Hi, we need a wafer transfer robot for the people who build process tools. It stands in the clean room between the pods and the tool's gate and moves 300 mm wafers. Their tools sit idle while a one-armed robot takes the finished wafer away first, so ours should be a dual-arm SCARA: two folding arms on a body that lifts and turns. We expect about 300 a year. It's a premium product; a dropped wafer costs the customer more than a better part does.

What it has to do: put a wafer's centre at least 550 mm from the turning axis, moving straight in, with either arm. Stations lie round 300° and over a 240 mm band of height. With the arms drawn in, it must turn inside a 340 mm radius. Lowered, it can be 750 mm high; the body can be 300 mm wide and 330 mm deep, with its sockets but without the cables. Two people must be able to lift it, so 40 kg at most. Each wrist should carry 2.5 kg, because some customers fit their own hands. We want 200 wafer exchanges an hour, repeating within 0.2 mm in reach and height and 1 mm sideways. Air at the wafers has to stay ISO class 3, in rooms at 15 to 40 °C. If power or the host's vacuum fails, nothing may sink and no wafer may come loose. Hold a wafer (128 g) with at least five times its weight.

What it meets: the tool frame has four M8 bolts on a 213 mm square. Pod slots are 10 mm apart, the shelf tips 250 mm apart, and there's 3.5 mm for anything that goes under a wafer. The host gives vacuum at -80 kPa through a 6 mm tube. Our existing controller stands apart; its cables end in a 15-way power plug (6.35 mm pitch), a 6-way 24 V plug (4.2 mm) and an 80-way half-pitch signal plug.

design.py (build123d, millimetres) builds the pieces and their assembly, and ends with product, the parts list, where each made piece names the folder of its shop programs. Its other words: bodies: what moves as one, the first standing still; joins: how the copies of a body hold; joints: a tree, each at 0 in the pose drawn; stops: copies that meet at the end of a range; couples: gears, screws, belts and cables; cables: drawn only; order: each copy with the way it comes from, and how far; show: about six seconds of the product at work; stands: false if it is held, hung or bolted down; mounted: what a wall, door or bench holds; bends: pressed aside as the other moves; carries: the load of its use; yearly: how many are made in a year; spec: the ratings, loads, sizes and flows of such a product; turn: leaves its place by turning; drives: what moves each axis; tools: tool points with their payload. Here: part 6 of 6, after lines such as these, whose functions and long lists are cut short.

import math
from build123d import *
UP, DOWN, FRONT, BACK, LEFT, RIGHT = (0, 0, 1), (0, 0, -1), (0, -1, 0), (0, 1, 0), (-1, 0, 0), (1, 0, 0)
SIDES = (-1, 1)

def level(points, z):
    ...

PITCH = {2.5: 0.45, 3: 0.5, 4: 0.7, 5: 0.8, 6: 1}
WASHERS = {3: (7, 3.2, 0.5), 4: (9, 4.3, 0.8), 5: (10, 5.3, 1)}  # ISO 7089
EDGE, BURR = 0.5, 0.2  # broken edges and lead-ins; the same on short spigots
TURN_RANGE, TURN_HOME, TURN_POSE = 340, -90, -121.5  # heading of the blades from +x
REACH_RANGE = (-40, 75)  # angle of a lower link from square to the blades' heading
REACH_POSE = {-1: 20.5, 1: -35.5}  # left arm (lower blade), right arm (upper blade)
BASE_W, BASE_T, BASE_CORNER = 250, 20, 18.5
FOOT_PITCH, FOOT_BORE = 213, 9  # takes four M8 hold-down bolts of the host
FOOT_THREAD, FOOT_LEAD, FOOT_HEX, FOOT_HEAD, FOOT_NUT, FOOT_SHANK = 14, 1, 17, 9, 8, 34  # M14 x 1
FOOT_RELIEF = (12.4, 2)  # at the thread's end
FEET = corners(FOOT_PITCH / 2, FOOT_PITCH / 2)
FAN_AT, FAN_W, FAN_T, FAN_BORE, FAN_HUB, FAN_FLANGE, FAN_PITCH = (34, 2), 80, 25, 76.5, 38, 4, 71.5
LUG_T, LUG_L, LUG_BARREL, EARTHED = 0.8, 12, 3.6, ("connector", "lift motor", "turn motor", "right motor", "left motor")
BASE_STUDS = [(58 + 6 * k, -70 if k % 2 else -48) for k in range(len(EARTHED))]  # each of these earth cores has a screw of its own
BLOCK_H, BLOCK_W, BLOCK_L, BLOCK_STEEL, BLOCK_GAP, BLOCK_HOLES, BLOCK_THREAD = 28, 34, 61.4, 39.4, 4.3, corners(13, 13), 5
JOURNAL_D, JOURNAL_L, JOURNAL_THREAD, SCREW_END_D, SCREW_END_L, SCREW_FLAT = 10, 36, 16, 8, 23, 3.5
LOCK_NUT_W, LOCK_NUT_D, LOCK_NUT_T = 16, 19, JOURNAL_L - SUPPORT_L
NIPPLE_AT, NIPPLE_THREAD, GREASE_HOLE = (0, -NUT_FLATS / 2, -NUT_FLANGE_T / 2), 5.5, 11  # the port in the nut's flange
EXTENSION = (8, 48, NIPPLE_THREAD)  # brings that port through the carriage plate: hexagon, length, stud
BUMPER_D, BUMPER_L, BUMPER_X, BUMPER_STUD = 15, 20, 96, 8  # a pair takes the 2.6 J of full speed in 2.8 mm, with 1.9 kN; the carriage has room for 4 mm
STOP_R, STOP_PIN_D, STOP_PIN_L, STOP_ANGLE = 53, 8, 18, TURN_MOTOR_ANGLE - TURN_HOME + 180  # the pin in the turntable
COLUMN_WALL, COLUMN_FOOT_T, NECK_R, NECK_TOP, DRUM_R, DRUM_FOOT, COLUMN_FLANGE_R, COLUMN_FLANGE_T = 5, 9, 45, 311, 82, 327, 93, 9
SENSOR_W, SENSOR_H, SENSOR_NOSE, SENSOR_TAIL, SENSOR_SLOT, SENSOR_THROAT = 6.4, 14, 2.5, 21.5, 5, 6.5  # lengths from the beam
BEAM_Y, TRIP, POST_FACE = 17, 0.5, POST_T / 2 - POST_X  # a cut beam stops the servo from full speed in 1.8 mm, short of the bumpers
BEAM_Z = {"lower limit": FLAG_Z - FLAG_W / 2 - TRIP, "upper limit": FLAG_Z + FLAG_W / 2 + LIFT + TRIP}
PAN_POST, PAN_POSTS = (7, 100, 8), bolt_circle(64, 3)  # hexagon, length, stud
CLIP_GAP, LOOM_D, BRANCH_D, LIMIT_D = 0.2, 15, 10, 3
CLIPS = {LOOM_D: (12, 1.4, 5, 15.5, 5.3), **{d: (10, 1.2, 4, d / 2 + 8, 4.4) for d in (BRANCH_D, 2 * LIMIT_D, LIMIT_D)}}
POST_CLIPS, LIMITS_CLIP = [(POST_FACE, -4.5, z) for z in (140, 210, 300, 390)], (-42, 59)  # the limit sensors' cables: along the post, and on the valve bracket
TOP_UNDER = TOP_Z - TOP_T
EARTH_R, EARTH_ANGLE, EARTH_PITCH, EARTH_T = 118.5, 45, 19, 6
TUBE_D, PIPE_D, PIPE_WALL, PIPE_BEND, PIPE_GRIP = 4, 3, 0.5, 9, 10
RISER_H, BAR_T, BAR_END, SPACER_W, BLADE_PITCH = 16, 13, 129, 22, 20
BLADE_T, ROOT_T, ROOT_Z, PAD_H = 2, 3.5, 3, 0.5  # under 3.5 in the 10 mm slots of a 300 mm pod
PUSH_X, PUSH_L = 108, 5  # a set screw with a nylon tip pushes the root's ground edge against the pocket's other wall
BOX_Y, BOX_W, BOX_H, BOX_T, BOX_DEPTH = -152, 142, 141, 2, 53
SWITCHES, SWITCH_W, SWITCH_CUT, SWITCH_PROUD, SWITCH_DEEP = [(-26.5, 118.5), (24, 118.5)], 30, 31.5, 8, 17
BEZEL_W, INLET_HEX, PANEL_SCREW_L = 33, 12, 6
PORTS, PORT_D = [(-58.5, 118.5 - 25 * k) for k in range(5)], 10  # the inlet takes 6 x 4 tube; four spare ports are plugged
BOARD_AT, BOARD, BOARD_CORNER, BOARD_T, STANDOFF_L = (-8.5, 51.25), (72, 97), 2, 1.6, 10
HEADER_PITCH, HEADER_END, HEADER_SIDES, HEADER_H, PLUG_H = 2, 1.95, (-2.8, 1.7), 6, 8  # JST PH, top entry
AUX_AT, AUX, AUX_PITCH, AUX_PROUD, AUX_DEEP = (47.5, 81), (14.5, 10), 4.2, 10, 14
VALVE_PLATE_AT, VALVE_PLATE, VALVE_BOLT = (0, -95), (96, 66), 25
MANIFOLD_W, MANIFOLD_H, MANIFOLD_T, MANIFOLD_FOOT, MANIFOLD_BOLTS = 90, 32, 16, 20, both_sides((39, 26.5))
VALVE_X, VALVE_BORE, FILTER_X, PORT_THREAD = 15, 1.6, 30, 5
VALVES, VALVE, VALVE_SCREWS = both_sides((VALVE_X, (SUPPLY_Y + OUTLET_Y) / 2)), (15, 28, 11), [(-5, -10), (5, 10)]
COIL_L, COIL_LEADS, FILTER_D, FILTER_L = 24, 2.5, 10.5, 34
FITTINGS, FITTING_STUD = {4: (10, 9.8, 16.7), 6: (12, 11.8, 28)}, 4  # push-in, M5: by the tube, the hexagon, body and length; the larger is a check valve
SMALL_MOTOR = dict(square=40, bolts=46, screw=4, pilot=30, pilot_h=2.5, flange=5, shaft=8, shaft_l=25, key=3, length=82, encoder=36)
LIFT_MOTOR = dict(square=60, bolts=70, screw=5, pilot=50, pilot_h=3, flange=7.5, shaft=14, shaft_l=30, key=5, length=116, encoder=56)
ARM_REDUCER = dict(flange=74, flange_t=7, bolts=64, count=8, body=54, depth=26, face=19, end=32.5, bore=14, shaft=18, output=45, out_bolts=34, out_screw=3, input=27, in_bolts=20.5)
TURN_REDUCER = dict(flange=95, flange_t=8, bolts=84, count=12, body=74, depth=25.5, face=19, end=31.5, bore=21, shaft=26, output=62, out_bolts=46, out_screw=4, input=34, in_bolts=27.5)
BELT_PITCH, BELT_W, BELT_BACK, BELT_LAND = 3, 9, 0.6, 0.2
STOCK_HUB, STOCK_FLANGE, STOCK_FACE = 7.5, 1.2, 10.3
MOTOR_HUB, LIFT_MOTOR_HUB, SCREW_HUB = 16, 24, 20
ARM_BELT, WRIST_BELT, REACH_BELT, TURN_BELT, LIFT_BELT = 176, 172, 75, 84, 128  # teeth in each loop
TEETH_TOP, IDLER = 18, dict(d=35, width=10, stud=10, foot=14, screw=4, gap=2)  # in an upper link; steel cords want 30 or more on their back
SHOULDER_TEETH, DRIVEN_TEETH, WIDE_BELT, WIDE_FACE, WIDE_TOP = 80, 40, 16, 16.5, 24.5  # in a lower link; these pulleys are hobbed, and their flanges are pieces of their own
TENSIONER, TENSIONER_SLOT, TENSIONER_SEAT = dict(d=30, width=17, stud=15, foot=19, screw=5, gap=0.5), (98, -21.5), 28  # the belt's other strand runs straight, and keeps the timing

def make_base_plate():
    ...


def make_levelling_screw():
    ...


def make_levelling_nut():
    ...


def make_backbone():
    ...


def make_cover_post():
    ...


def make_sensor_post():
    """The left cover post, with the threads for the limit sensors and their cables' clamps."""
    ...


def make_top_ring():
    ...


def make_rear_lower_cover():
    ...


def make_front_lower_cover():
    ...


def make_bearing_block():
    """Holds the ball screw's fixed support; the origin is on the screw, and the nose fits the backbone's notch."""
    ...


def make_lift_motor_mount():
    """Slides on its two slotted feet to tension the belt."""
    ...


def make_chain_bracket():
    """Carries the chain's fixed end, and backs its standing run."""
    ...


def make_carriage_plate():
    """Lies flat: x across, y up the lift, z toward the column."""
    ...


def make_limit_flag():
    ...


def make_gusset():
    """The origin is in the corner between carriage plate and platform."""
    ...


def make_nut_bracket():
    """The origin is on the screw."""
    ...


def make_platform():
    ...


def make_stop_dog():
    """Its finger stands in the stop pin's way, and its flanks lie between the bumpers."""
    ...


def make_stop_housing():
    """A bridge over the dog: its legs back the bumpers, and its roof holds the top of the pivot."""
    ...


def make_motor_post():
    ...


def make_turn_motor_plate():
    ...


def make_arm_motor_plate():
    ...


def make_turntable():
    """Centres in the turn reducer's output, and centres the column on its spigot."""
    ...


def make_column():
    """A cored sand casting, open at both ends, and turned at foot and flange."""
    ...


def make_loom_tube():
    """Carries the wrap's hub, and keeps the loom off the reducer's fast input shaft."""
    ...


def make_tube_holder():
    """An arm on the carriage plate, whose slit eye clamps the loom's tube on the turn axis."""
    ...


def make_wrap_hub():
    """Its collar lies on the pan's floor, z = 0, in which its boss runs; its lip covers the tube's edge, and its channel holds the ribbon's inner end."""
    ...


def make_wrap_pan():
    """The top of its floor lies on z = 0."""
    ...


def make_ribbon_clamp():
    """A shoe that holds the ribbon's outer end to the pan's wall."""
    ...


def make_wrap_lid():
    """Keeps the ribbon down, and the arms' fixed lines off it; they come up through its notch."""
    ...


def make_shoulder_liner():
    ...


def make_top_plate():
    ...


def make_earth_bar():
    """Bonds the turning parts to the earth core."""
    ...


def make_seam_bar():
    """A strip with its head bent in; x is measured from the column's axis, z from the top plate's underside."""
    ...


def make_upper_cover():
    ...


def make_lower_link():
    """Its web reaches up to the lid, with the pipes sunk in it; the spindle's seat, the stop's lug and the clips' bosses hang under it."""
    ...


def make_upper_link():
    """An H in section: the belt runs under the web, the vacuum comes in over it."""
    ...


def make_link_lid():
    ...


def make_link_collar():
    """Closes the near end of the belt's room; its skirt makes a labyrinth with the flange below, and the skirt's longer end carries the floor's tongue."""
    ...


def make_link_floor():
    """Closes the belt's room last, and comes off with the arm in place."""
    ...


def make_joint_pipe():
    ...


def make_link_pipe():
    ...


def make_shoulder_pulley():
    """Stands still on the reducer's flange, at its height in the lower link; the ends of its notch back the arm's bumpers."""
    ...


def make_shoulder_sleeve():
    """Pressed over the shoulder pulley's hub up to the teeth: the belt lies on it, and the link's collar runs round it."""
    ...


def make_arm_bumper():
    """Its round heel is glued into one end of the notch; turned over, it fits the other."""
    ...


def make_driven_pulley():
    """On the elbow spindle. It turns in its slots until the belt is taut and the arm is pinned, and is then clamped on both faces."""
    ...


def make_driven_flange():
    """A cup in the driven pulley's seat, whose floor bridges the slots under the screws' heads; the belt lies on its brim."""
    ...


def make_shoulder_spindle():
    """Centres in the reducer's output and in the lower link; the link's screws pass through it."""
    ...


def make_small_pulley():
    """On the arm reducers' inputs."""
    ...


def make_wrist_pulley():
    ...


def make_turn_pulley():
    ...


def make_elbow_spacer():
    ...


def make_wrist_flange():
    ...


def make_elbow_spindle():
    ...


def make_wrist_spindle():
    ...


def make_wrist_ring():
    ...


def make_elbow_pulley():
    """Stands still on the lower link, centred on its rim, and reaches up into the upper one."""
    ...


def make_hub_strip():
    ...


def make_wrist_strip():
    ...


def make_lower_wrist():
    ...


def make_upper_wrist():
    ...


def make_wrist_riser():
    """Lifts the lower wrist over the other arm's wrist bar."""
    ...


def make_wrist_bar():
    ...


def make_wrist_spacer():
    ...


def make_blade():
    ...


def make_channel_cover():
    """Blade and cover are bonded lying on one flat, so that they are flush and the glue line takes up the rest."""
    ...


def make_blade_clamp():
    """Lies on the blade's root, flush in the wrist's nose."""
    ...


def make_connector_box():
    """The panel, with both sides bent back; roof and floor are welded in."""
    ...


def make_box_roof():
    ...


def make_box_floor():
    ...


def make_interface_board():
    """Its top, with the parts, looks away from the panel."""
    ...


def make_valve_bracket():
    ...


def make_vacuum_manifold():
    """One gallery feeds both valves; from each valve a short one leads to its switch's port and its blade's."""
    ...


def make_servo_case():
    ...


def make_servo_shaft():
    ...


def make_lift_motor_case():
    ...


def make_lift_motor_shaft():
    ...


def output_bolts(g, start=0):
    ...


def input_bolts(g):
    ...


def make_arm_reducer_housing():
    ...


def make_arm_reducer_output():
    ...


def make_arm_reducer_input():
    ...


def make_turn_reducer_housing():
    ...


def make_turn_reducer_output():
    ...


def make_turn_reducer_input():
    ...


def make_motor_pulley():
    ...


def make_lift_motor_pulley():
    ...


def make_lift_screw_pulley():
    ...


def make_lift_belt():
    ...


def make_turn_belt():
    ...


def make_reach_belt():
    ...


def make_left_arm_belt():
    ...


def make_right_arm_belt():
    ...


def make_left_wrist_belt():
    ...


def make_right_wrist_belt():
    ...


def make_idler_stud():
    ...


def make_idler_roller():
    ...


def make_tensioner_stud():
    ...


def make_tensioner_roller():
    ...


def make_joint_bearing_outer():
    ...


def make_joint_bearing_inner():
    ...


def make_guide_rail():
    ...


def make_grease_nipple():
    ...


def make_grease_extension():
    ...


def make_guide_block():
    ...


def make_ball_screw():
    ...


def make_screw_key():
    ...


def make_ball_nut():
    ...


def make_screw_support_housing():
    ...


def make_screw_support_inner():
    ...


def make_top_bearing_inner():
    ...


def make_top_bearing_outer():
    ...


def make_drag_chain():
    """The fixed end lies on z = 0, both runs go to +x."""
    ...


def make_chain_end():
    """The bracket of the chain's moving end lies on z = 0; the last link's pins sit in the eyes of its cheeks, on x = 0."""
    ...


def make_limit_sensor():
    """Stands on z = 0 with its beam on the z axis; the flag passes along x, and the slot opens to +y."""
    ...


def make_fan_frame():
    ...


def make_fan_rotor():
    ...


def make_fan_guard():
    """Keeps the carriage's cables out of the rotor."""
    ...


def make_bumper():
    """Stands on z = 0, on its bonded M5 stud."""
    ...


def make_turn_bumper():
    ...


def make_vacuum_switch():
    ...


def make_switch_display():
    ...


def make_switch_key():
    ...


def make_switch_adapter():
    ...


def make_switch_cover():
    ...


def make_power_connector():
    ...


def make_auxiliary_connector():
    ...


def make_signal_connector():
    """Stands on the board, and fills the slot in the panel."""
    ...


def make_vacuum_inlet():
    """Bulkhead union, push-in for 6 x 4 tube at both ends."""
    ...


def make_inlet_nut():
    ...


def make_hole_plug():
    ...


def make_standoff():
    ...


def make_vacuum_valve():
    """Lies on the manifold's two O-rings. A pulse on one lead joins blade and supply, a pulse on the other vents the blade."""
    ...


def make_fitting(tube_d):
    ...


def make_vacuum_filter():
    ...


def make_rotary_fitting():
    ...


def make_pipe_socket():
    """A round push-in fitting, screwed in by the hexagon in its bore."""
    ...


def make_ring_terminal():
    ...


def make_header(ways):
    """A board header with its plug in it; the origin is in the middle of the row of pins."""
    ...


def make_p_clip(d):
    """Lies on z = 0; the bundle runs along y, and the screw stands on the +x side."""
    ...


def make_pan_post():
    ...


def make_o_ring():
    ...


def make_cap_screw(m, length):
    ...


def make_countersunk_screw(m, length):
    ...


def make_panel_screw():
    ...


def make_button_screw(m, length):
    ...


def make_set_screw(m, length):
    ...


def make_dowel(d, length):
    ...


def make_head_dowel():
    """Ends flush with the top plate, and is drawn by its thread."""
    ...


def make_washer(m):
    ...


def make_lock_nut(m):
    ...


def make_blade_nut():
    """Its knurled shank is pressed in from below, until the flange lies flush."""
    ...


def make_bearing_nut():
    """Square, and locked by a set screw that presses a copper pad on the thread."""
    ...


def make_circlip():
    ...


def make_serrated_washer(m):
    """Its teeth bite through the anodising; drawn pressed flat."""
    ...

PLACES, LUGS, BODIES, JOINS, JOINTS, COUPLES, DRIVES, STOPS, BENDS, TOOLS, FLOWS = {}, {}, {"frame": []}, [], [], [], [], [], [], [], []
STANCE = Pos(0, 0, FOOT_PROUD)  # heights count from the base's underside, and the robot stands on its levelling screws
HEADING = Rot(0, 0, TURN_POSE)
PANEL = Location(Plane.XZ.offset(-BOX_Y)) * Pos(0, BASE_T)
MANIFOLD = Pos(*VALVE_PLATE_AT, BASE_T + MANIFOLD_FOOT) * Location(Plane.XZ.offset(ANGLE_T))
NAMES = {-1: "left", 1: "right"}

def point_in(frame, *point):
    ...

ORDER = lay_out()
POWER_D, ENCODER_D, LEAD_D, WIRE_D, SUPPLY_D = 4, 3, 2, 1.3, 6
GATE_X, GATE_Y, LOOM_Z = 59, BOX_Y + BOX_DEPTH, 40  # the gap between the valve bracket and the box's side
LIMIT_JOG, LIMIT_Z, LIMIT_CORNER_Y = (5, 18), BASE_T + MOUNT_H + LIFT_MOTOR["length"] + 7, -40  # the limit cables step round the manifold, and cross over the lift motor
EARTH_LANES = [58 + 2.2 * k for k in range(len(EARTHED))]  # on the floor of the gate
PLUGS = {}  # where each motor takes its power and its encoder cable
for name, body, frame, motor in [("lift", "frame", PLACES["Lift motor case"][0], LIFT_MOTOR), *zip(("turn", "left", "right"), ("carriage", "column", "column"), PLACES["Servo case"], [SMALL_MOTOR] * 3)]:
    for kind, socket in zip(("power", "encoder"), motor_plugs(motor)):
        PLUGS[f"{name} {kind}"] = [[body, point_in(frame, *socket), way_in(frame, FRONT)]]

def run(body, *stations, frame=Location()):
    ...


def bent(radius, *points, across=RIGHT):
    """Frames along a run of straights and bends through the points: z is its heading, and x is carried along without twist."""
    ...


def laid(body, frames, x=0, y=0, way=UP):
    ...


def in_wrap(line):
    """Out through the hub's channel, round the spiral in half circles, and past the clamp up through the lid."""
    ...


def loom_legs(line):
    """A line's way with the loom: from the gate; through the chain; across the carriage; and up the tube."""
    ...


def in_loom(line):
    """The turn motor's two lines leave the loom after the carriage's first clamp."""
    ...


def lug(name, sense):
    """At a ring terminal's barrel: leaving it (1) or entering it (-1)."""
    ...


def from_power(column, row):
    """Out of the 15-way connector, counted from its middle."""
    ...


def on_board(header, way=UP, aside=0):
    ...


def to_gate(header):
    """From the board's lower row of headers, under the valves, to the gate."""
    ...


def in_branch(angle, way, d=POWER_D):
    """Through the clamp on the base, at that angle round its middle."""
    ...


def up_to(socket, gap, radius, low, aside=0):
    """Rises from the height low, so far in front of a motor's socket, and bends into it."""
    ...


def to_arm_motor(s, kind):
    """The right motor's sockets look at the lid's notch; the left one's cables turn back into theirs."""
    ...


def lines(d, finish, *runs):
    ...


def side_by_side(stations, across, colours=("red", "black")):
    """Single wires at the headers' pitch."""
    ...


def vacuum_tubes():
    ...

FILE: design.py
def to_limit(name, s):
    """From the board round the manifold, up through the clamp on its bracket, over the lift motor, and down (-1) or up (1) the post."""
    (x, y, z), beam, over = on_board(name)[0][1], BEAM_Z[name], LIMIT_Z + s * (LIMIT_D + BURR) / 2
    (width, t, _, reach, _), (_, clip_y, clip_z) = CLIPS[2 * LIMIT_D], POST_CLIPS[0 if s < 0 else -1]
    rise = LIMITS_CLIP[0] - reach + s * LIMIT_D / 2, VALVE_PLATE_AT[1] + t + LIMIT_D
    post, sensor_x = (POST_FACE + t + LIMIT_D / 2, clip_y - CLIPS[LIMIT_D][3]), POST_FACE + SENSOR_H / 2
    return laid("frame", bent(3 * LIMIT_D, (x, y, z), (x, y + LIMIT_JOG[0], z), (rise[0], y + LIMIT_JOG[1], z), (*rise, z), (*rise, over), (post[0], LIMIT_CORNER_Y, over),
                              (*post, over), (*post, clip_z + s * width / 2), (sensor_x, post[1], beam), (sensor_x, BEAM_Y - SENSOR_TAIL, beam)))


def earth_cores():
    """From the connector and from each motor's cable to the base, on to the carriage, and on to the top plate: no fault current passes a bearing."""
    (_, chain, _, axis), z, cores = loom_legs("earth"), TOP_UNDER - EARTH_T / 2, []
    for row, (name, x, (stud, _)) in enumerate(zip(EARTHED, EARTH_LANES, BASE_STUDS), -2):
        (_, pin, _), = start = from_power(1, row)
        if name != "connector":  # a motor's core leaves the sheath just behind the pins
            start = run("frame", (Vector(pin) + (POWER_D / 2, POWER_D, 0), (1, 0.5, -0.5)))
        cores.append(start + run("frame", ((x, -118, 31), (0.1, 0.8, -1)), ((x, GATE_Y - 4, 23.5), BACK), ((stud, -76, 22), BACK))[:2 if row % 2 else 3] + lug(name, -1))
    under_plate = run("column", ((72, 8, 400), UP), ((60, 0, z - 10), UP), ((70, 0, z), RIGHT), ((COLUMN_FLANGE_R - 3, 0, z), RIGHT), frame=HEADING * Rot(0, 0, EARTH_ANGLE))
    return cores + [lug("base out", 1) + run("frame", ((82, -39, 31), (0.3, -0.5, 1)), ((*chain[0][1][:2], LOOM_Z + 10), UP)) + chain + run("carriage", ((26, 37, 61), (-1, 0.4, 0))) + lug("carriage in", -1),
                    lug("carriage out", 1) + run("carriage", ((-16, 26, 92), (0.3, -1, 0)), ((-8, 2, 94), (0.5, -0.7, 0.6))) + axis + in_wrap("earth") + under_plate + lug("bar", -1)]

def harness():
    power = [from_power(1, -1) + run("frame", ((52, GATE_Y, 48), BACK), ((38, -68, 40), (-0.8, 0.7, -0.6))) + in_branch(90, LEFT) + up_to("lift power", 14, 14, 54),
             from_power(1, 0) + in_loom("turn power") + run("carriage", ((12, 6, 63), FRONT)) + up_to("turn power", 18, 18, 80),
             from_power(1, 1) + to_arm_motor(1, "power"),
             from_power(1, 2) + to_arm_motor(-1, "power")]
    encoders = [to_gate("lift encoder") + run("frame", ((42, -68, 27), (-0.7, 1, -0.2))) + in_branch(330, LEFT) + run("frame", ((-17, -53, 48), UP), ((-17, -53, 129), UP)) + PLUGS["lift encoder"],
                to_gate("turn encoder") + in_loom("turn encoder") + run("carriage", ((24, 14, 67), FRONT)) + PLUGS["turn encoder"],
                to_gate("right encoder") + to_arm_motor(1, "encoder"),
                to_gate("left encoder") + to_arm_motor(-1, "encoder")]
    wires = side_by_side(run("frame", ((*AUX_AT, -AUX_DEEP), DOWN), ((35, AUX_AT[1], -29), LEFT), frame=PANEL) + on_board("supply", DOWN), UP)
    wires += side_by_side(to_gate("fan") + run("frame", ((FAN_AT[0] + 16, FAN_AT[1] - FAN_W / 2, BASE_T + FAN_FLANGE / 2), BACK)), UP)
    for k, colour in enumerate(("red", "black")):  # the brake's pair runs beside the lift motor's cable
        gate = run("frame", ((50 + 2 * k, GATE_Y - 13, 42), BACK), ((50 + 2 * k, GATE_Y, 42), BACK), ((33 + k, -70 + 2 * k, 36 + k), (-0.8, 0.6, -0.5)))
        wires += lines(WIRE_D, f"{colour} plastic", from_power(k - 1, -2) + gate + in_branch(160 - 20 * k, LEFT, WIRE_D) + up_to("lift power", 14, 14, 54, 2 * k - 6))
    leads = []
    for k, s in enumerate(SIDES):
        coil = run("frame", ((s * VALVE_X, VALVES[k][1] + VALVE[1] / 2 + COIL_L, MANIFOLD_T + COIL_LEADS), FRONT), frame=MANIFOLD)
        wires += side_by_side(on_board(f"{NAMES[s]} valve", aside=-HEADER_PITCH / 2) + coil, LEFT, ("red", "black", "white"))
        leads += [on_board(f"{NAMES[s]} switch") + run("frame", ((SWITCHES[k][0] - s * 13, 101, -30), (s * 0.5, 1, 0)), ((SWITCHES[k][0] - s * 9, SWITCHES[k][1] - 9, -SWITCH_DEEP), UP), frame=PANEL)]
    return (lines(POWER_D, "black rubber", *power) + lines(ENCODER_D, "grey plastic", *encoders) + lines(LEAD_D, "green plastic", *earth_cores())
            + lines(LEAD_D, "black plastic", *leads) + lines(LIMIT_D, "black plastic", *map(to_limit, BEAM_Z, SIDES)) + wires)


def copies(name, piece):
    return [STANCE * place * piece for place in PLACES[name]]


if __name__ == "__main__":
    assembly = Compound(children=[
        *copies("Base plate", make_base_plate()),  # Base plate
        *copies("Levelling nut", make_levelling_nut()),  # Levelling nut
        *copies("Levelling screw", make_levelling_screw()),  # Levelling screw
        *copies("Backbone", make_backbone()),  # Backbone
        *copies("Guide rail", make_guide_rail()),  # Guide rail
        *copies("Guide block", make_guide_block()),  # Guide block
        *copies("Ball screw", make_ball_screw()),  # Ball screw
        *copies("Ball nut", make_ball_nut()),  # Ball nut
        *copies("Grease nipple", make_grease_nipple()),  # Grease nipple
        *copies("Grease extension", make_grease_extension()),  # Grease extension
        *copies("Nut bracket", make_nut_bracket()),  # Nut bracket
        *copies("Bearing block", make_bearing_block()),  # Bearing block
        *copies("Screw support housing", make_screw_support_housing()),  # Screw support housing
        *copies("Screw support inner", make_screw_support_inner()),  # Screw support inner
        *copies("Bearing nut", make_bearing_nut()),  # Bearing nut
        *copies("Lift screw pulley", make_lift_screw_pulley()),  # Lift screw pulley
        *copies("Screw key", make_screw_key()),  # Screw key
        *copies("Bumper", make_bumper()),  # Bumper
        *copies("Lift motor mount", make_lift_motor_mount()),  # Lift motor mount
        *copies("Lift motor case", make_lift_motor_case()),  # Lift motor case
        *copies("Lift motor shaft", make_lift_motor_shaft()),  # Lift motor shaft
        *copies("Lift motor pulley", make_lift_motor_pulley()),  # Lift motor pulley
        *copies("Lift belt", make_lift_belt()),  # Lift belt
        *copies("Carriage plate", make_carriage_plate()),  # Carriage plate
        *copies("Gusset", make_gusset()),  # Gusset
        *copies("Limit flag", make_limit_flag()),  # Limit flag
        *copies("Fan frame", make_fan_frame()),  # Fan frame
        *copies("Fan rotor", make_fan_rotor()),  # Fan rotor
        *copies("Fan guard", make_fan_guard()),  # Fan guard
        *copies("Chain bracket", make_chain_bracket()),  # Chain bracket
        *copies("Drag chain", make_drag_chain()),  # Drag chain
        *copies("Chain end", make_chain_end()),  # Chain end
        *copies("Ring terminal", make_ring_terminal()),  # Ring terminal
        *copies("Serrated washer", make_serrated_washer(4)),  # Serrated washer
        *copies("Serrated washer M3", make_serrated_washer(3)),  # Serrated washer M3
        *copies("Serrated washer M5", make_serrated_washer(5)),  # Serrated washer M5
        *copies("Cable clamp 15", make_p_clip(LOOM_D)),  # Cable clamp 15
        *copies("Cable clamp 10", make_p_clip(BRANCH_D)),  # Cable clamp 10
        *copies("Cable clamp 6", make_p_clip(2 * LIMIT_D)),  # Cable clamp 6
        *copies("Cable clamp 3", make_p_clip(LIMIT_D)),  # Cable clamp 3
        *copies("Tube holder", make_tube_holder()),  # Tube holder
        *copies("Valve bracket", make_valve_bracket()),  # Valve bracket
        *copies("Vacuum manifold", make_vacuum_manifold()),  # Vacuum manifold
        *copies("Check valve", make_fitting(SUPPLY_D)),  # Check valve
        *copies("Switch fitting", make_fitting(TUBE_D)),  # Switch fitting
        *copies("Vacuum valve", make_vacuum_valve()),  # Vacuum valve
        *copies("Vacuum filter", make_vacuum_filter()),  # Vacuum filter
        *copies("Platform", make_platform()),  # Platform
        *copies("Turn bumper", make_turn_bumper()),  # Turn bumper
        *copies("Stop dog", make_stop_dog()),  # Stop dog
        *copies("Stop housing", make_stop_housing()),  # Stop housing
        *copies("Turn reducer housing", make_turn_reducer_housing()),  # Turn reducer housing
        *copies("Turn reducer output", make_turn_reducer_output()),  # Turn reducer output
        *copies("Turn reducer input", make_turn_reducer_input()),  # Turn reducer input
        *copies("Turn pulley", make_turn_pulley()),  # Turn pulley
        *copies("Motor post", make_motor_post()),  # Motor post
        *copies("Turn motor plate", make_turn_motor_plate()),  # Turn motor plate
        *copies("Servo case", make_servo_case()),  # Servo case
        *copies("Servo shaft", make_servo_shaft()),  # Servo shaft
        *copies("Motor pulley", make_motor_pulley()),  # Motor pulley
        *copies("Washer M3", make_washer(3)),  # Washer M3
        *copies("Washer M4", make_washer(4)),  # Washer M4
        *copies("Washer M5", make_washer(5)),  # Washer M5
        *copies("Lock nut M4", make_lock_nut(4)),  # Lock nut M4
        *copies("Lock nut M5", make_lock_nut(5)),  # Lock nut M5
        *copies("Turn belt", make_turn_belt()),  # Turn belt
        *copies("Connector box", make_connector_box()),  # Connector box
        *copies("Box floor", make_box_floor()),  # Box floor
        *copies("Box roof", make_box_roof()),  # Box roof
        *copies("Switch adapter", make_switch_adapter()),  # Switch adapter
        *copies("Vacuum switch", make_vacuum_switch()),  # Vacuum switch
        *copies("Switch display", make_switch_display()),  # Switch display
        *copies("Switch set key", make_switch_key()),  # Switch set key
        *copies("Switch key", make_switch_key()),  # Switch key
        *copies("Switch cover", make_switch_cover()),  # Switch cover
        *copies("Vacuum inlet", make_vacuum_inlet()),  # Vacuum inlet
        *copies("Inlet nut", make_inlet_nut()),  # Inlet nut
        *copies("Hole plug", make_hole_plug()),  # Hole plug
        *copies("Power connector", make_power_connector()),  # Power connector
        *copies("Auxiliary connector", make_auxiliary_connector()),  # Auxiliary connector
        *copies("Interface board", make_interface_board()),  # Interface board
        *copies("Signal connector", make_signal_connector()),  # Signal connector
        *copies("Board connector 2 way", make_header(2)),  # Board connector 2 way
        *copies("Board connector 3 way", make_header(3)),  # Board connector 3 way
        *copies("Board connector 4 way", make_header(4)),  # Board connector 4 way
        *copies("Board connector 5 way", make_header(5)),  # Board connector 5 way
        *copies("Standoff", make_standoff()),  # Standoff
        *copies("Panel screw", make_panel_screw()),  # Panel screw
        *copies("Cover post", make_cover_post()),  # Cover post
        *copies("Sensor post", make_sensor_post()),  # Sensor post
        *copies("Limit sensor", make_limit_sensor()),  # Limit sensor
        *copies("Top bearing outer", make_top_bearing_outer()),  # Top bearing outer
        *copies("Top bearing inner", make_top_bearing_inner()),  # Top bearing inner
        *copies("Circlip", make_circlip()),  # Circlip
        *copies("Top ring", make_top_ring()),  # Top ring
        *copies("Turntable", make_turntable()),  # Turntable
        *copies("Column", make_column()),  # Column
        *copies("Pan post", make_pan_post()),  # Pan post
        *copies("Wrap pan", make_wrap_pan()),  # Wrap pan
        *copies("Ribbon clamp", make_ribbon_clamp()),  # Ribbon clamp
        *copies("Wrap hub", make_wrap_hub()),  # Wrap hub
        *copies("Loom tube", make_loom_tube()),  # Loom tube
        *copies("Wrap lid", make_wrap_lid()),  # Wrap lid
        *copies("Stop pin", make_dowel(STOP_PIN_D, STOP_PIN_L)),  # Stop pin
        *copies("Dowel 3x8", make_dowel(3, 8)),  # Dowel 3x8
        *copies("Dowel 3x22", make_dowel(3, 22)),  # Dowel 3x22
        *copies("Dowel 3x30", make_dowel(3, 30)),  # Dowel 3x30
        *copies("Dowel 4x16", make_dowel(4, 16)),  # Dowel 4x16
        *copies("Dowel 4x20", make_dowel(4, 20)),  # Dowel 4x20
        *copies("Head dowel", make_head_dowel()),  # Head dowel
        *copies("Dowel 6x16", make_dowel(6, 16)),  # Dowel 6x16
        *copies("Dowel 8x24", make_dowel(8, 24)),  # Dowel 8x24
        *copies("Rear lower cover", make_rear_lower_cover()),  # Rear lower cover
        *copies("Front lower cover", make_front_lower_cover()),  # Front lower cover
        *copies("Top plate", make_top_plate()),  # Top plate
        *copies("Arm reducer housing", make_arm_reducer_housing()),  # Arm reducer housing
        *copies("Arm reducer output", make_arm_reducer_output()),  # Arm reducer output
        *copies("Arm reducer input", make_arm_reducer_input()),  # Arm reducer input
        *copies("Shoulder pulley", make_shoulder_pulley()),  # Shoulder pulley
        *copies("Shoulder sleeve", make_shoulder_sleeve()),  # Shoulder sleeve
        *copies("Small pulley", make_small_pulley()),  # Small pulley
        *copies("Arm motor plate", make_arm_motor_plate()),  # Arm motor plate
        *copies("Reach belt", make_reach_belt()),  # Reach belt
        *copies("Earth bar", make_earth_bar()),  # Earth bar
        *copies("Seam bar", make_seam_bar()),  # Seam bar
        *copies("Upper cover", make_upper_cover()),  # Upper cover
        *copies("Lower link", make_lower_link()),  # Lower link
        *copies("Joint bearing outer", make_joint_bearing_outer()),  # Joint bearing outer
        *copies("Joint bearing inner", make_joint_bearing_inner()),  # Joint bearing inner
        *copies("Elbow spindle", make_elbow_spindle()),  # Elbow spindle
        *copies("Elbow pulley", make_elbow_pulley()),  # Elbow pulley
        *copies("Elbow spacer", make_elbow_spacer()),  # Elbow spacer
        *copies("Idler stud", make_idler_stud()),  # Idler stud
        *copies("Idler roller", make_idler_roller()),  # Idler roller
        *copies("Driven pulley", make_driven_pulley()),  # Driven pulley
        *copies("Driven flange", make_driven_flange()),  # Driven flange
        *copies("Tensioner stud", make_tensioner_stud()),  # Tensioner stud
        *copies("Tensioner roller", make_tensioner_roller()),  # Tensioner roller
        *copies("Left arm belt", make_left_arm_belt()),  # Left arm belt
        *copies("Left wrist belt", make_left_wrist_belt()),  # Left wrist belt
        *copies("Arm bumper", make_arm_bumper()),  # Arm bumper
        *copies("Upper link", make_upper_link()),  # Upper link
        *copies("Wrist ring", make_wrist_ring()),  # Wrist ring
        *copies("Wrist spindle", make_wrist_spindle()),  # Wrist spindle
        *copies("Wrist flange", make_wrist_flange()),  # Wrist flange
        *copies("Wrist pulley", make_wrist_pulley()),  # Wrist pulley
        *copies("Wrist fitting", make_rotary_fitting()),  # Wrist fitting
        *copies("Elbow fitting", make_rotary_fitting()),  # Elbow fitting
        *copies("Pipe socket", make_pipe_socket()),  # Pipe socket
        *copies("Shoulder spindle", make_shoulder_spindle()),  # Shoulder spindle
        *copies("Shoulder liner", make_shoulder_liner()),  # Shoulder liner
        *copies("Joint pipe", make_joint_pipe()),  # Joint pipe
        *copies("Link pipe", make_link_pipe()),  # Link pipe
        *copies("Link collar", make_link_collar()),  # Link collar
        *copies("Link floor", make_link_floor()),  # Link floor
        *copies("Link lid", make_link_lid()),  # Link lid
        *copies("Right arm belt", make_right_arm_belt()),  # Right arm belt
        *copies("Right wrist belt", make_right_wrist_belt()),  # Right wrist belt
        *copies("O-ring", make_o_ring()),  # O-ring
        *copies("Wrist riser", make_wrist_riser()),  # Wrist riser
        *copies("Lower wrist", make_lower_wrist()),  # Lower wrist
        *copies("Blade", make_blade()),  # Blade
        *copies("Channel cover", make_channel_cover()),  # Channel cover
        *copies("Blade clamp", make_blade_clamp()),  # Blade clamp
        *copies("Blade nut", make_blade_nut()),  # Blade nut
        *copies("Blade set screw", make_set_screw(3, PUSH_L)),  # Blade set screw
        *copies("Hub strip", make_hub_strip()),  # Hub strip
        *copies("Wrist strip", make_wrist_strip()),  # Wrist strip
        *copies("Wrist bar", make_wrist_bar()),  # Wrist bar
        *copies("Wrist spacer", make_wrist_spacer()),  # Wrist spacer
        *copies("Wrist dowel", make_dowel(3, 8)),  # Wrist dowel
        *copies("Upper wrist", make_upper_wrist()),  # Upper wrist
        *copies("Button screw M3x6", make_button_screw(3, 6)),  # Button screw M3x6
        *copies("Button screw M4x6", make_button_screw(4, 6)),  # Button screw M4x6
        *copies("Button screw M4x10", make_button_screw(4, 10)),  # Button screw M4x10
        *copies("Button screw M4x12", make_button_screw(4, 12)),  # Button screw M4x12
        *copies("Button screw M5x16", make_button_screw(5, 16)),  # Button screw M5x16
        *copies("Cap screw M2.5x5", make_cap_screw(2.5, 5)),  # Cap screw M2.5x5
        *copies("Cap screw M2.5x8", make_cap_screw(2.5, 8)),  # Cap screw M2.5x8
        *copies("Cap screw M2.5x12", make_cap_screw(2.5, 12)),  # Cap screw M2.5x12
        *copies("Cap screw M2.5x16", make_cap_screw(2.5, 16)),  # Cap screw M2.5x16
        *copies("Cap screw M3x8", make_cap_screw(3, 8)),  # Cap screw M3x8
        *copies("Cap screw M3x10", make_cap_screw(3, 10)),  # Cap screw M3x10
        *copies("Cap screw M3x12", make_cap_screw(3, 12)),  # Cap screw M3x12
        *copies("Cap screw M3x14", make_cap_screw(3, 14)),  # Cap screw M3x14
        *copies("Cap screw M3x16", make_cap_screw(3, 16)),  # Cap screw M3x16
        *copies("Cap screw M3x25", make_cap_screw(3, 25)),  # Cap screw M3x25
        *copies("Cap screw M3x30", make_cap_screw(3, 30)),  # Cap screw M3x30
        *copies("Cap screw M4x8", make_cap_screw(4, 8)),  # Cap screw M4x8
        *copies("Cap screw M4x10", make_cap_screw(4, 10)),  # Cap screw M4x10
        *copies("Cap screw M4x12", make_cap_screw(4, 12)),  # Cap screw M4x12
        *copies("Cap screw M4x16", make_cap_screw(4, 16)),  # Cap screw M4x16
        *copies("Cap screw M4x20", make_cap_screw(4, 20)),  # Cap screw M4x20
        *copies("Cap screw M4x25", make_cap_screw(4, 25)),  # Cap screw M4x25
        *copies("Cap screw M4x35", make_cap_screw(4, 35)),  # Cap screw M4x35
        *copies("Cap screw M5x12", make_cap_screw(5, 12)),  # Cap screw M5x12
        *copies("Cap screw M5x16", make_cap_screw(5, 16)),  # Cap screw M5x16
        *copies("Cap screw M5x25", make_cap_screw(5, 25)),  # Cap screw M5x25
        *copies("Cap screw M6x20", make_cap_screw(6, 20)),  # Cap screw M6x20
        *copies("Cap screw M6x25", make_cap_screw(6, 25)),  # Cap screw M6x25
        *copies("Countersunk screw M2.5x6", make_countersunk_screw(2.5, 6)),  # Countersunk screw M2.5x6
        *copies("Countersunk screw M3x12", make_countersunk_screw(3, 12)),  # Countersunk screw M3x12
        *copies("Countersunk screw M4x12", make_countersunk_screw(4, 12)),  # Countersunk screw M4x12
        *copies("Set screw M2.5x4", make_set_screw(2.5, 4)),  # Set screw M2.5x4
        *copies("Set screw M4x4", make_set_screw(4, 4)),  # Set screw M4x4
        *copies("Set screw M4x5", make_set_screw(4, 5)),  # Set screw M4x5
        *copies("Set screw M4x6", make_set_screw(4, 6)),  # Set screw M4x6
        *copies("Set screw M4x10", make_set_screw(4, 10)),  # Set screw M4x10
        *copies("Set screw M6x6", make_set_screw(6, 6)),  # Set screw M6x6
    ])


# ======== The product

ANODISED, STAINLESS = "aluminium", "stainless steel"
PLATE, SHEET, BAR = "aluminium 6061-T6", "aluminium 5052-H32", "stainless steel 303"
STANDARDS = {"Cap": "ISO4762", "Countersunk": "ISO10642", "Button": "ISO7380", "Set": "ISO4026"}


def made(material, finish, *names):
    return {name: {"folder": name.lower().replace(" ", "_"), "material": material, "finish": finish} for name in names}


def bought(name, material, finish, grams):
    """The parts of one unit, with the mass of each."""
    return {piece: {"bought": name, "material": material, "finish": finish, "grams": mass} for piece, mass in grams.items()}


def bought_belt(teeth, *names, width=BELT_W, pull=530):
    length = teeth * BELT_PITCH
    pieces = bought(f"timing belt AT3, {width} wide, endless, {length} long, {teeth} teeth, high-strength steel cords, {pull} N", "polyurethane", "black rubber", {name: round(0.0026 * width * length, 1) for name in names})
    return {name: {**piece, "flexible": True} for name, piece in pieces.items()}


def threads(male, d, pitch, mouths, depth):
    return [{"male": male, "d": d, "pitch": pitch, "from": [round(x, 4), round(y, 4), z], "to": [round(x, 4), round(y, 4), z + depth]} for x, y, z in mouths]


PIECES = {
    **made(PLATE, ANODISED, "Base plate", "Cover post", "Top ring", "Bearing block", "Lift motor mount", "Carriage plate", "Gusset", "Nut bracket", "Platform", "Turntable",
           "Turn motor plate", "Arm motor plate", "Top plate", "Lower link", "Upper link", "Shoulder pulley", "Small pulley", "Wrist pulley", "Turn pulley",
           "Elbow pulley", "Elbow spacer", "Wrist flange", "Wrist ring", "Lower wrist", "Upper wrist", "Wrist riser", "Wrist bar", "Wrist spacer", "Blade clamp"),
    **made(SHEET, ANODISED, "Rear lower cover", "Front lower cover", "Upper cover", "Link lid"),
    **made("aluminium 6063-T6", ANODISED, "Backbone"),
    **made("aluminium A356", "aluminium", "Column"),
    **made(BAR, STAINLESS, "Levelling screw", "Levelling nut", "Motor post", "Shoulder spindle", "Elbow spindle", "Wrist spindle"),
    **made("stainless steel 304", STAINLESS, "Connector box", "Valve bracket", "Chain bracket", "Stop dog"),
    **made("acetal (POM)", "white plastic", "Wrap hub", "Shoulder liner"),
    **made("stainless steel 304", STAINLESS, "Joint pipe", "Link pipe"),
    **made("ceramic Al2O3", "#5e5e60 ceramic", "Blade", "Channel cover"),
    **made("brass C360", "brass", "Earth bar"),
    **made("FR4", "green plastic", "Interface board"),
    **made(PLATE, ANODISED, "Vacuum manifold"),
    **made("stainless steel 304", STAINLESS, "Box roof", "Box floor", "Limit flag", "Seam bar"),
    **made(PLATE, ANODISED, "Sensor post", "Stop housing", "Link collar"),
    **made(SHEET, ANODISED, "Link floor", "Hub strip", "Wrist strip", "Wrap lid"),
    **made(PLATE, ANODISED, "Driven pulley", "Driven flange", "Shoulder sleeve", "Tube holder"),
    **made("acetal (POM)", "white plastic", "Wrap pan", "Ribbon clamp"),
    **made("stainless steel 304", STAINLESS, "Loom tube"),
    **made("rubber PU", "black rubber", "Arm bumper"),  # 90 Shore A
    **bought("AC servo motor 40 flange, 0.1 kW, 3000 rpm", "steel", "black paint", {"Servo case": 435, "Servo shaft": 46}),
    **bought("AC servo motor 60 flange, 0.2 kW, 3000 rpm, brake", "steel", "black paint", {"Lift motor case": 1130, "Lift motor shaft": 170}),
    **bought("strain wave reducer, hollow unit 14, 50 to 1, 5.4 N m, bore 14", "steel", "steel", {"Arm reducer housing": 483, "Arm reducer output": 142, "Arm reducer input": 74}),
    **bought("strain wave reducer, hollow unit 20, 50 to 1, 25 N m, bore 21", "steel", "steel", {"Turn reducer housing": 938, "Turn reducer output": 276, "Turn reducer input": 120}),
    **bought("profile rail and carriage 15, standard, 440 long, 11.4 kN", "steel", "steel", {"Guide rail": 638, "Guide block": 180}),
    **bought("ball screw and nut 12 x 5, thread 392 long", "steel", "steel", {"Ball screw": 359, "Ball nut": 137}),
    **bought("fixed screw support FK10, flange 52, pilot 34", "steel", "blackened steel", {"Screw support housing": 118, "Screw support inner": 23}),
    **bought("crossed roller bearing 30 x 55 x 10, split outer ring, 8.36 kN", "steel", "steel", {"Joint bearing outer": 70.7, "Joint bearing inner": 49.3}),
    **bought("belt idler 35 x 10 on ball bearings, stud tapped M4", "stainless steel", STAINLESS, {"Idler stud": 8.6}),
    **bought("belt idler 35 x 10 on ball bearings, stud tapped M4", "aluminium", "aluminium", {"Idler roller": 29}),
    **bought("belt idler 30 x 17 on ball bearings, stud tapped M5", "stainless steel", STAINLESS, {"Tensioner stud": 24}),
    **bought("belt idler 30 x 17 on ball bearings, stud tapped M5", "aluminium", "aluminium", {"Tensioner roller": 28}),
    **bought("timing pulley AT3, 24 teeth, 9 wide, bore 8 with keyway", "aluminium", "aluminium", {"Motor pulley": 14.3}),
    **bought("timing pulley AT3, 30 teeth, 9 wide, bore 14 with keyway", "aluminium", "aluminium", {"Lift motor pulley": 21.5}),
    **bought("timing pulley AT3, 30 teeth, 9 wide, bore 8 with keyway", "aluminium", "aluminium", {"Lift screw pulley": 24.3}),
    **bought_belt(LIFT_BELT, "Lift belt"),
    **bought_belt(TURN_BELT, "Turn belt"),
    **bought_belt(REACH_BELT, "Reach belt"),
    # An arm belt pulls 141 N at the reach's rated torque and 471 at its peak; 576 when the turn pushes a blade sideways; 920 if the turn brakes at its peak with 3 kg out.
    **bought_belt(ARM_BELT, "Left arm belt", "Right arm belt", width=WIDE_BELT, pull=1000),
    **bought_belt(WRIST_BELT, "Left wrist belt", "Right wrist belt"),  # 310 N when the turn pushes a blade's tip sideways
    **bought("drag chain 15 x 30 inside, R 38, travel 624, with its fixed end bracket", "nylon", "black plastic", {"Drag chain": 135}),
    **bought("moving end bracket for drag chain 15 x 30 inside", "nylon", "black plastic", {"Chain end": 7}),
    **bought("slot photo sensor 5 mm, T-shaped, with cable, NPN, on while lit, 24 V 0.5 W", "PBT", "black plastic", {"Limit sensor": 2.5}),
    **bought("square bearing nut M10 x 1, 16 x 5, with locking screw", "steel", "blackened steel", {"Bearing nut": 6}),
    **bought("high-pressure axial fan 80 x 80 x 25 with brushless motor, 24 V 7 W, 7400 rpm, 124 m3/h, 177 Pa", "PBT", "black plastic", {"Fan frame": 62, "Fan rotor": 48}),
    **bought("urethane stop buffer 15 x 20, stud M5 x 8, 90 Shore A", "polyurethane", "black rubber", {"Bumper": 7}),
    **bought("urethane buffer block 20 x 18 x 12, 90 Shore A", "polyurethane rubber", "black rubber", {"Turn bumper": 5.2}),
    **bought("digital vacuum switch 30 x 30, 0 to -101 kPa, 24 V 1 W", "PBT", "white plastic", {"Vacuum switch": 38}),
    **bought("digital vacuum switch 30 x 30, 0 to -101 kPa, 24 V 1 W", "polycarbonate", "#6e6e6e plastic", {"Switch display": 0.6}),
    **bought("digital vacuum switch 30 x 30, 0 to -101 kPa, 24 V 1 W", "PBT", "#5b9bd8 plastic", {"Switch set key": 0.06}),
    **bought("digital vacuum switch 30 x 30, 0 to -101 kPa, 24 V 1 W", "PBT", "#b4b4b4 plastic", {"Switch key": 0.06}),
    **bought("panel mount clip for 30 x 30 switch", "polycarbonate", "#dcdcdc plastic", {"Switch adapter": 3}),
    **bought("clear front cover for 30 x 30 switch, snap-on", "polycarbonate", "clear", {"Switch cover": 3.2}),
    **bought("panel connector 15 way, 6.35 pitch, 600 V 13 A", "nylon", "white plastic", {"Power connector": 17}),
    **bought("panel connector 6 way, 4.2 pitch, 250 V 9 A", "nylon", "white plastic", {"Auxiliary connector": 4}),
    **bought("half-pitch board connector MDR 80 way, 1.27 pitch, 1 A", "PBT", "white plastic", {"Signal connector": 14}),
    **bought("push-in bulkhead union, 6 mm tube, M10 x 1, vacuum to 10 bar", "brass", "nickel", {"Vacuum inlet": 13, "Inlet nut": 1.1}),
    **bought("hole plug 10 mm, flat head 13, panel 0.8 to 3.2", "nylon", "black plastic", {"Hole plug": 0.48}),
    **bought("hexagon standoff M2.5 x 10, female-female, 5 across flats, brass", "brass", "nickel", {"Standoff": 1.52}),
    **bought("latching 3/2 solenoid valve for vacuum, set and reset leads, 15 wide, for a manifold, orifice 1.6, 24 V 1 W", "PBT", "light grey plastic", {"Vacuum valve": 36}),
    **bought("inline vacuum filter 5 micron, M5 stud to 4 mm push-in", "polycarbonate", "light grey plastic", {"Vacuum filter": 6}),
    **bought("check valve for vacuum, M5 stud to 6 mm push-in, opens toward the tube at 1 kPa", "brass", "nickel", {"Check valve": 16}),
    **bought("push-in pneumatic fitting M5, 4 mm tube, straight, 10 bar", "brass", "nickel", {"Switch fitting": 7.7}),
    **bought("rotary push-in fitting M5, 3 mm tube, straight, vacuum to 10 bar", "brass", "nickel", {"Wrist fitting": 7.7, "Elbow fitting": 7.7}),
    **bought("round push-in fitting M5, 3 mm tube, hexagon socket, vacuum to 10 bar", "brass", "nickel", {"Pipe socket": 3.5}),
    **bought("flanged press-in nut M3, knurled shank 4.5, 2.9 high", "stainless steel", STAINLESS, {"Blade nut": 0.3}),
    **bought("hexagon socket set screw M3 x 5 with nylon tip", "stainless steel", STAINLESS, {"Blade set screw": 0.2}),
    **bought("parallel key DIN6885 A 3 x 3 x 16, steel C45", "steel C45", "bright steel", {"Screw key": 1.08}),
    **bought("ring terminal M4, bare, 1.5 mm2", "copper", "tin", {"Ring terminal": 0.7}),
    **bought("serrated lock washer M4, DIN 6798 A", "stainless steel", STAINLESS, {"Serrated washer": 0.13}),
    **bought("serrated lock washer M3, DIN 6798 A", "stainless steel", STAINLESS, {"Serrated washer M3": 0.06}),
    **bought("serrated lock washer M5, DIN 6798 A", "stainless steel", STAINLESS, {"Serrated washer M5": 0.25}),
    **bought("dowel pin 6 x 18 with M4 pulling thread, DIN 7979", "stainless steel", STAINLESS, {"Head dowel": 3.3}),
    **bought("countersunk screw M2.5 x 6, cross recess, DIN 965", "stainless steel", STAINLESS, {"Panel screw": 0.3}),
    **bought("finger guard for 80 mm fan, holes at 71.5", "steel", "nickel", {"Fan guard": 14}),
    **bought("nylon P-clip 15 mm, 12 wide, M5, black", "pa6", "black plastic", {"Cable clamp 15": 1.57}),
    **bought("nylon P-clip 10 mm, 10 wide, M4, black", "pa6", "black plastic", {"Cable clamp 10": 0.85}),
    **bought("nylon P-clip 6 mm, 10 wide, M4, black", "pa6", "black plastic", {"Cable clamp 6": 0.65}),
    **bought("nylon P-clip 3 mm, 10 wide, M4, black", "pa6", "black plastic", {"Cable clamp 3": 0.5}),
    **bought("hexagon standoff M4 x 100, male-female, 7 across flats, steel", "zinc steel", "zinc steel", {"Pan post": 33}),
    **bought("grease nipple M6, DIN 71412 B, 45 degrees", "zinc steel", "zinc steel", {"Grease nipple": 6.1}),
    **bought("grease nipple extension M6 x 48, male-female, 8 across flats", "zinc steel", "zinc steel", {"Grease extension": 18}),
    **bought("wire-to-board connector 2 way, 2 pitch, top entry, with plug, 2 A", "nylon", "white plastic", {"Board connector 2 way": 0.25}),
    **bought("wire-to-board connector 3 way, 2 pitch, top entry, with plug, 2 A", "nylon", "white plastic", {"Board connector 3 way": 0.35}),
    **bought("wire-to-board connector 4 way, 2 pitch, top entry, with plug, 2 A", "nylon", "white plastic", {"Board connector 4 way": 0.45}),
    **bought("wire-to-board connector 5 way, 2 pitch, top entry, with plug, 2 A", "nylon", "white plastic", {"Board connector 5 way": 0.55}),
    "Top bearing inner": {"bought": "BEARING 698"},
    "Top bearing outer": {"bought": "BEARING 698"},
    "Circlip": {"bought": "shaft circlip DIN 471 8 x 0.8, groove 7.6 x 0.9", "material": "spring steel", "finish": "blackened spring steel", "grams": 0.235, "flexible": True},
    "O-ring": {"bought": "ORING 4x1", "material": "FKM rubber"},
    **{f"Washer M{m}": {"bought": f"ISO7089 M{m}", "finish": STAINLESS} for m in WASHERS},
    "Lock nut M4": {"bought": "ISO10511 M4", "finish": STAINLESS},
    "Lock nut M5": {"bought": "ISO7040 M5", "finish": STAINLESS},
    **bought("hardened dowel pin 8 m6 x 18, steel, ISO 8734", "hardened steel, 60 HRC", "ground steel", {"Stop pin": 7}),
    **{name: {"bought": f"ISO2338 {name.split()[-1]}"} for name in PLACES if name.startswith("Dowel")},
    "Wrist dowel": {"bought": "ISO2338 3x8"},
    **{name: {"bought": f"{STANDARDS[name.split()[0]]} {name.split()[-1]}", "finish": STAINLESS} for name in PLACES if " screw M" in name},
}

THREADS = {
    "Base plate": threads(False, FOOT_THREAD, FOOT_LEAD, level(FEET, 0), BASE_T),
    "Levelling screw": threads(True, FOOT_THREAD, FOOT_LEAD, [(0, 0, 0)], FOOT_SHANK - FOOT_RELIEF[1]),
    "Levelling nut": threads(False, FOOT_THREAD, FOOT_LEAD, [(0, 0, 0)], FOOT_NUT),
    "Guide block": threads(False, 4, PITCH[4], level(BLOCK_HOLES, BLOCK_H), -BLOCK_THREAD),
    "Ball screw": threads(True, JOURNAL_D, 1, [(0, 0, -JOURNAL_L)], JOURNAL_THREAD),
    "Bearing nut": threads(False, JOURNAL_D, 1, [(0, 0, 0)], LOCK_NUT_T),
    "Ball nut": [{"male": False, "d": 6, "pitch": PITCH[6], "from": list(NIPPLE_AT), "to": point_in(Pos(NIPPLE_AT), 0, NIPPLE_THREAD + 1.5)}],
    "Grease nipple": threads(True, 6, PITCH[6], [(0, 0, 0)], -NIPPLE_THREAD),
    "Grease extension": threads(True, 6, PITCH[6], [(0, 0, 0)], -NIPPLE_THREAD) + threads(False, 6, PITCH[6], [(0, 0, EXTENSION[1])], -NIPPLE_THREAD - 2),
    "Bumper": threads(True, 5, PITCH[5], [(0, 0, 0)], -BUMPER_STUD),
    "Blade nut": threads(False, 3, PITCH[3], [(0, 0, 0)], ROOT_Z - 0.1),
    "Blade set screw": threads(True, 3, PITCH[3], [(0, 0, 0)], -PUSH_L),
    "Pan post": threads(True, 4, PITCH[4], [(0, 0, 0)], -PAN_POST[2]) + threads(False, 4, PITCH[4], [(0, 0, PAN_POST[1])], -PAN_POST[2] - 2),
    **{name: threads(False, g["screw"], PITCH[g["screw"]], [(0, 0, 0)], -g["gap"] - g["width"] - 1) for name, g in (("Idler stud", IDLER), ("Tensioner stud", TENSIONER))},
    "Vacuum inlet": threads(True, PORT_D, 1, [(0, 0, -BOX_T)], 9),
    "Inlet nut": threads(False, PORT_D, 1, [(0, 0, 0)], 3),
    "Standoff": threads(False, 2.5, PITCH[2.5], [(0, 0, 0)], STANDOFF_L),
    "Panel screw": threads(True, 2.5, PITCH[2.5], [(0, 0, -PANEL_SCREW_L)], PANEL_SCREW_L - 1.6),
    **{name: threads(True, 5, PITCH[5], [(0, 0, 0)], -FITTING_STUD) for name in ("Check valve", "Switch fitting", "Vacuum filter", "Wrist fitting", "Elbow fitting", "Pipe socket")},
}
for name, g in (("Arm reducer", ARM_REDUCER), ("Turn reducer", TURN_REDUCER)):
    THREADS[f"{name} output"] = threads(False, g["out_screw"], PITCH[g["out_screw"]], level(output_bolts(g), g["face"]), -1.5 * g["out_screw"])
    THREADS[f"{name} input"] = threads(False, 3, PITCH[3], level(input_bolts(g), -g["end"]), 4.5)
for name, shaft, hub in (("Motor pulley", SMALL_MOTOR["shaft"], MOTOR_HUB), ("Lift motor pulley", LIFT_MOTOR["shaft"], LIFT_MOTOR_HUB), ("Lift screw pulley", SCREW_END_D, SCREW_HUB)):
    THREADS[name] = [{"male": False, "d": 4, "pitch": PITCH[4], "from": [shaft / 2, 0, STOCK_HUB / 2], "to": [hub / 2, 0, STOCK_HUB / 2]}]
for name, listed in THREADS.items():
    PIECES[name]["threads"] = listed

STATION, PICK = 240, 6  # lift to the second station, and to take a wafer off its shelf
HOME = {f"{side} reach": REACH_RANGE[0] - REACH_POSE[s] for s, side in NAMES.items()}
OUT = {f"{side} reach": REACH_RANGE[1] - REACH_POSE[s] for s, side in NAMES.items()}

product = {
    "name": "Dual-arm SCARA wafer transfer robot",
    "yearly": 300,
    "pieces": PIECES,
    "bodies": BODIES,
    "joins": JOINS,
    "joints": JOINTS,
    "stops": STOPS,  # the ranges of turn and reach are the controller's; their bumpers meet 1 to 7 degrees further on
    "bends": BENDS,
    "couples": COUPLES,
    "drives": DRIVES,
    "tools": TOOLS,
    # The controller stands apart (200 to 230 V, 7.5 A), with the four servo amplifiers, their protection, the emergency stop and the interlocks.
    #   The motors could give 1.0 N m. The amplifiers limit each reach motor to 0.34 (18 N m at the joint), and the turn motor to 0.8 (56 N m) with both arms home
    #   and to 0.32 (22 N m) while one is out; a following error, as in a collision, stops all axes.
    # 15-way connector: from the amplifiers, 200 V three-phase: lift motor 1.6 A, turn motor and both reach motors 0.9 A each; lift brake 24 V, 0.3 A; earth.
    #   The lowest row has the brake's red and black wires, and the earth. Green cores bond the base, the carriage and the top plate;
    #   serrated washers and bare threads carry the bond on to connector box, posts, column, seam bars and covers.
    # 80-way connector, on the interface board: 5 V, 0.6 A and data for four multi-turn absolute encoders without batteries (grey cables); a grip and a release output for each valve;
    #   two inputs from the vacuum switches; two from the lift's limit sensors, where a cut beam or a broken wire stops the lift and drops its brake.
    # 6-way connector: 24 V, 1 A to the board's fuse; red and black wires feed the fan (7 W), and with a white one for release two latching valves (1 W each, pulsed);
    #   three-core leads feed two vacuum switches (1 W each) and two limit sensors (0.5 W each).
    # Vacuum, -80 kPa and 15 L/min from the host: inlet, check valve, manifold, and for each blade a valve, a 4 mm tube to its switch, and a filter with a 4 mm tube
    #   to its shoulder; pipes go on through the links, with a rotary fitting at elbow and wrist. The grip stays on when power or the controller fails,
    #   and the check valve keeps it through a stop when the host's vacuum fails.
    #   A blade's two slots of 27 x 3 pull with 12.6 N, ten times the weight of a 300 mm wafer.
    "cables": harness() + vacuum_tubes(),
    "order": ORDER,  # screws without a lock nut or serrated washer get thread locker; cables and tubes go in before each cover and lid, but have no steps
    "stands": False,
    "mounted": [f"Levelling screw-{k + 1}" for k in range(len(FEET))],  # the host's bolts pass through them
    "show": [
        {"move": {"left reach": OUT["left reach"]}, "seconds": 0.4},
        {"move": {"lift": PICK}, "seconds": 0.2},
        {"move": HOME, "seconds": 0.5},
        {"move": {"lift": STATION, "turn": -TURN_POSE}, "seconds": 1.1},
        {"move": {"right reach": OUT["right reach"]}, "seconds": 0.7},
        {"move": {"lift": STATION + PICK}, "seconds": 0.2},
        {"move": HOME, "seconds": 0.7},
        {"move": {"lift": STATION + BLADE_PITCH + PICK}, "seconds": 0.2},
        {"move": {"left reach": OUT["left reach"]}, "seconds": 0.7},
        {"move": {"lift": STATION + BLADE_PITCH}, "seconds": 0.2},
        {"move": HOME, "seconds": 0.7},
        {"move": {"lift": 0, "turn": 0, "left reach": 0, "right reach": 0}, "seconds": 1.1},
    ],
    "carries": [{"on": [tool["on"]], "newtons": round(9.81 * tool["payload_kg"])} for tool in TOOLS],
    "spec": {
        "grams": 34000,
        "size": [None, None, 660],
        "wafer": 300,
        "volts": 200,
        "watts": 500,
        "range_c": [15, 40],
        "mates": [["Base plate-1", f"holes {FOOT_PITCH}"], ["Blade-1", "end effector 300"], ["Blade-2", "end effector 300"], ["Vacuum inlet-1", "push-in 6"]],
        "flows": FLOWS,
    },
}
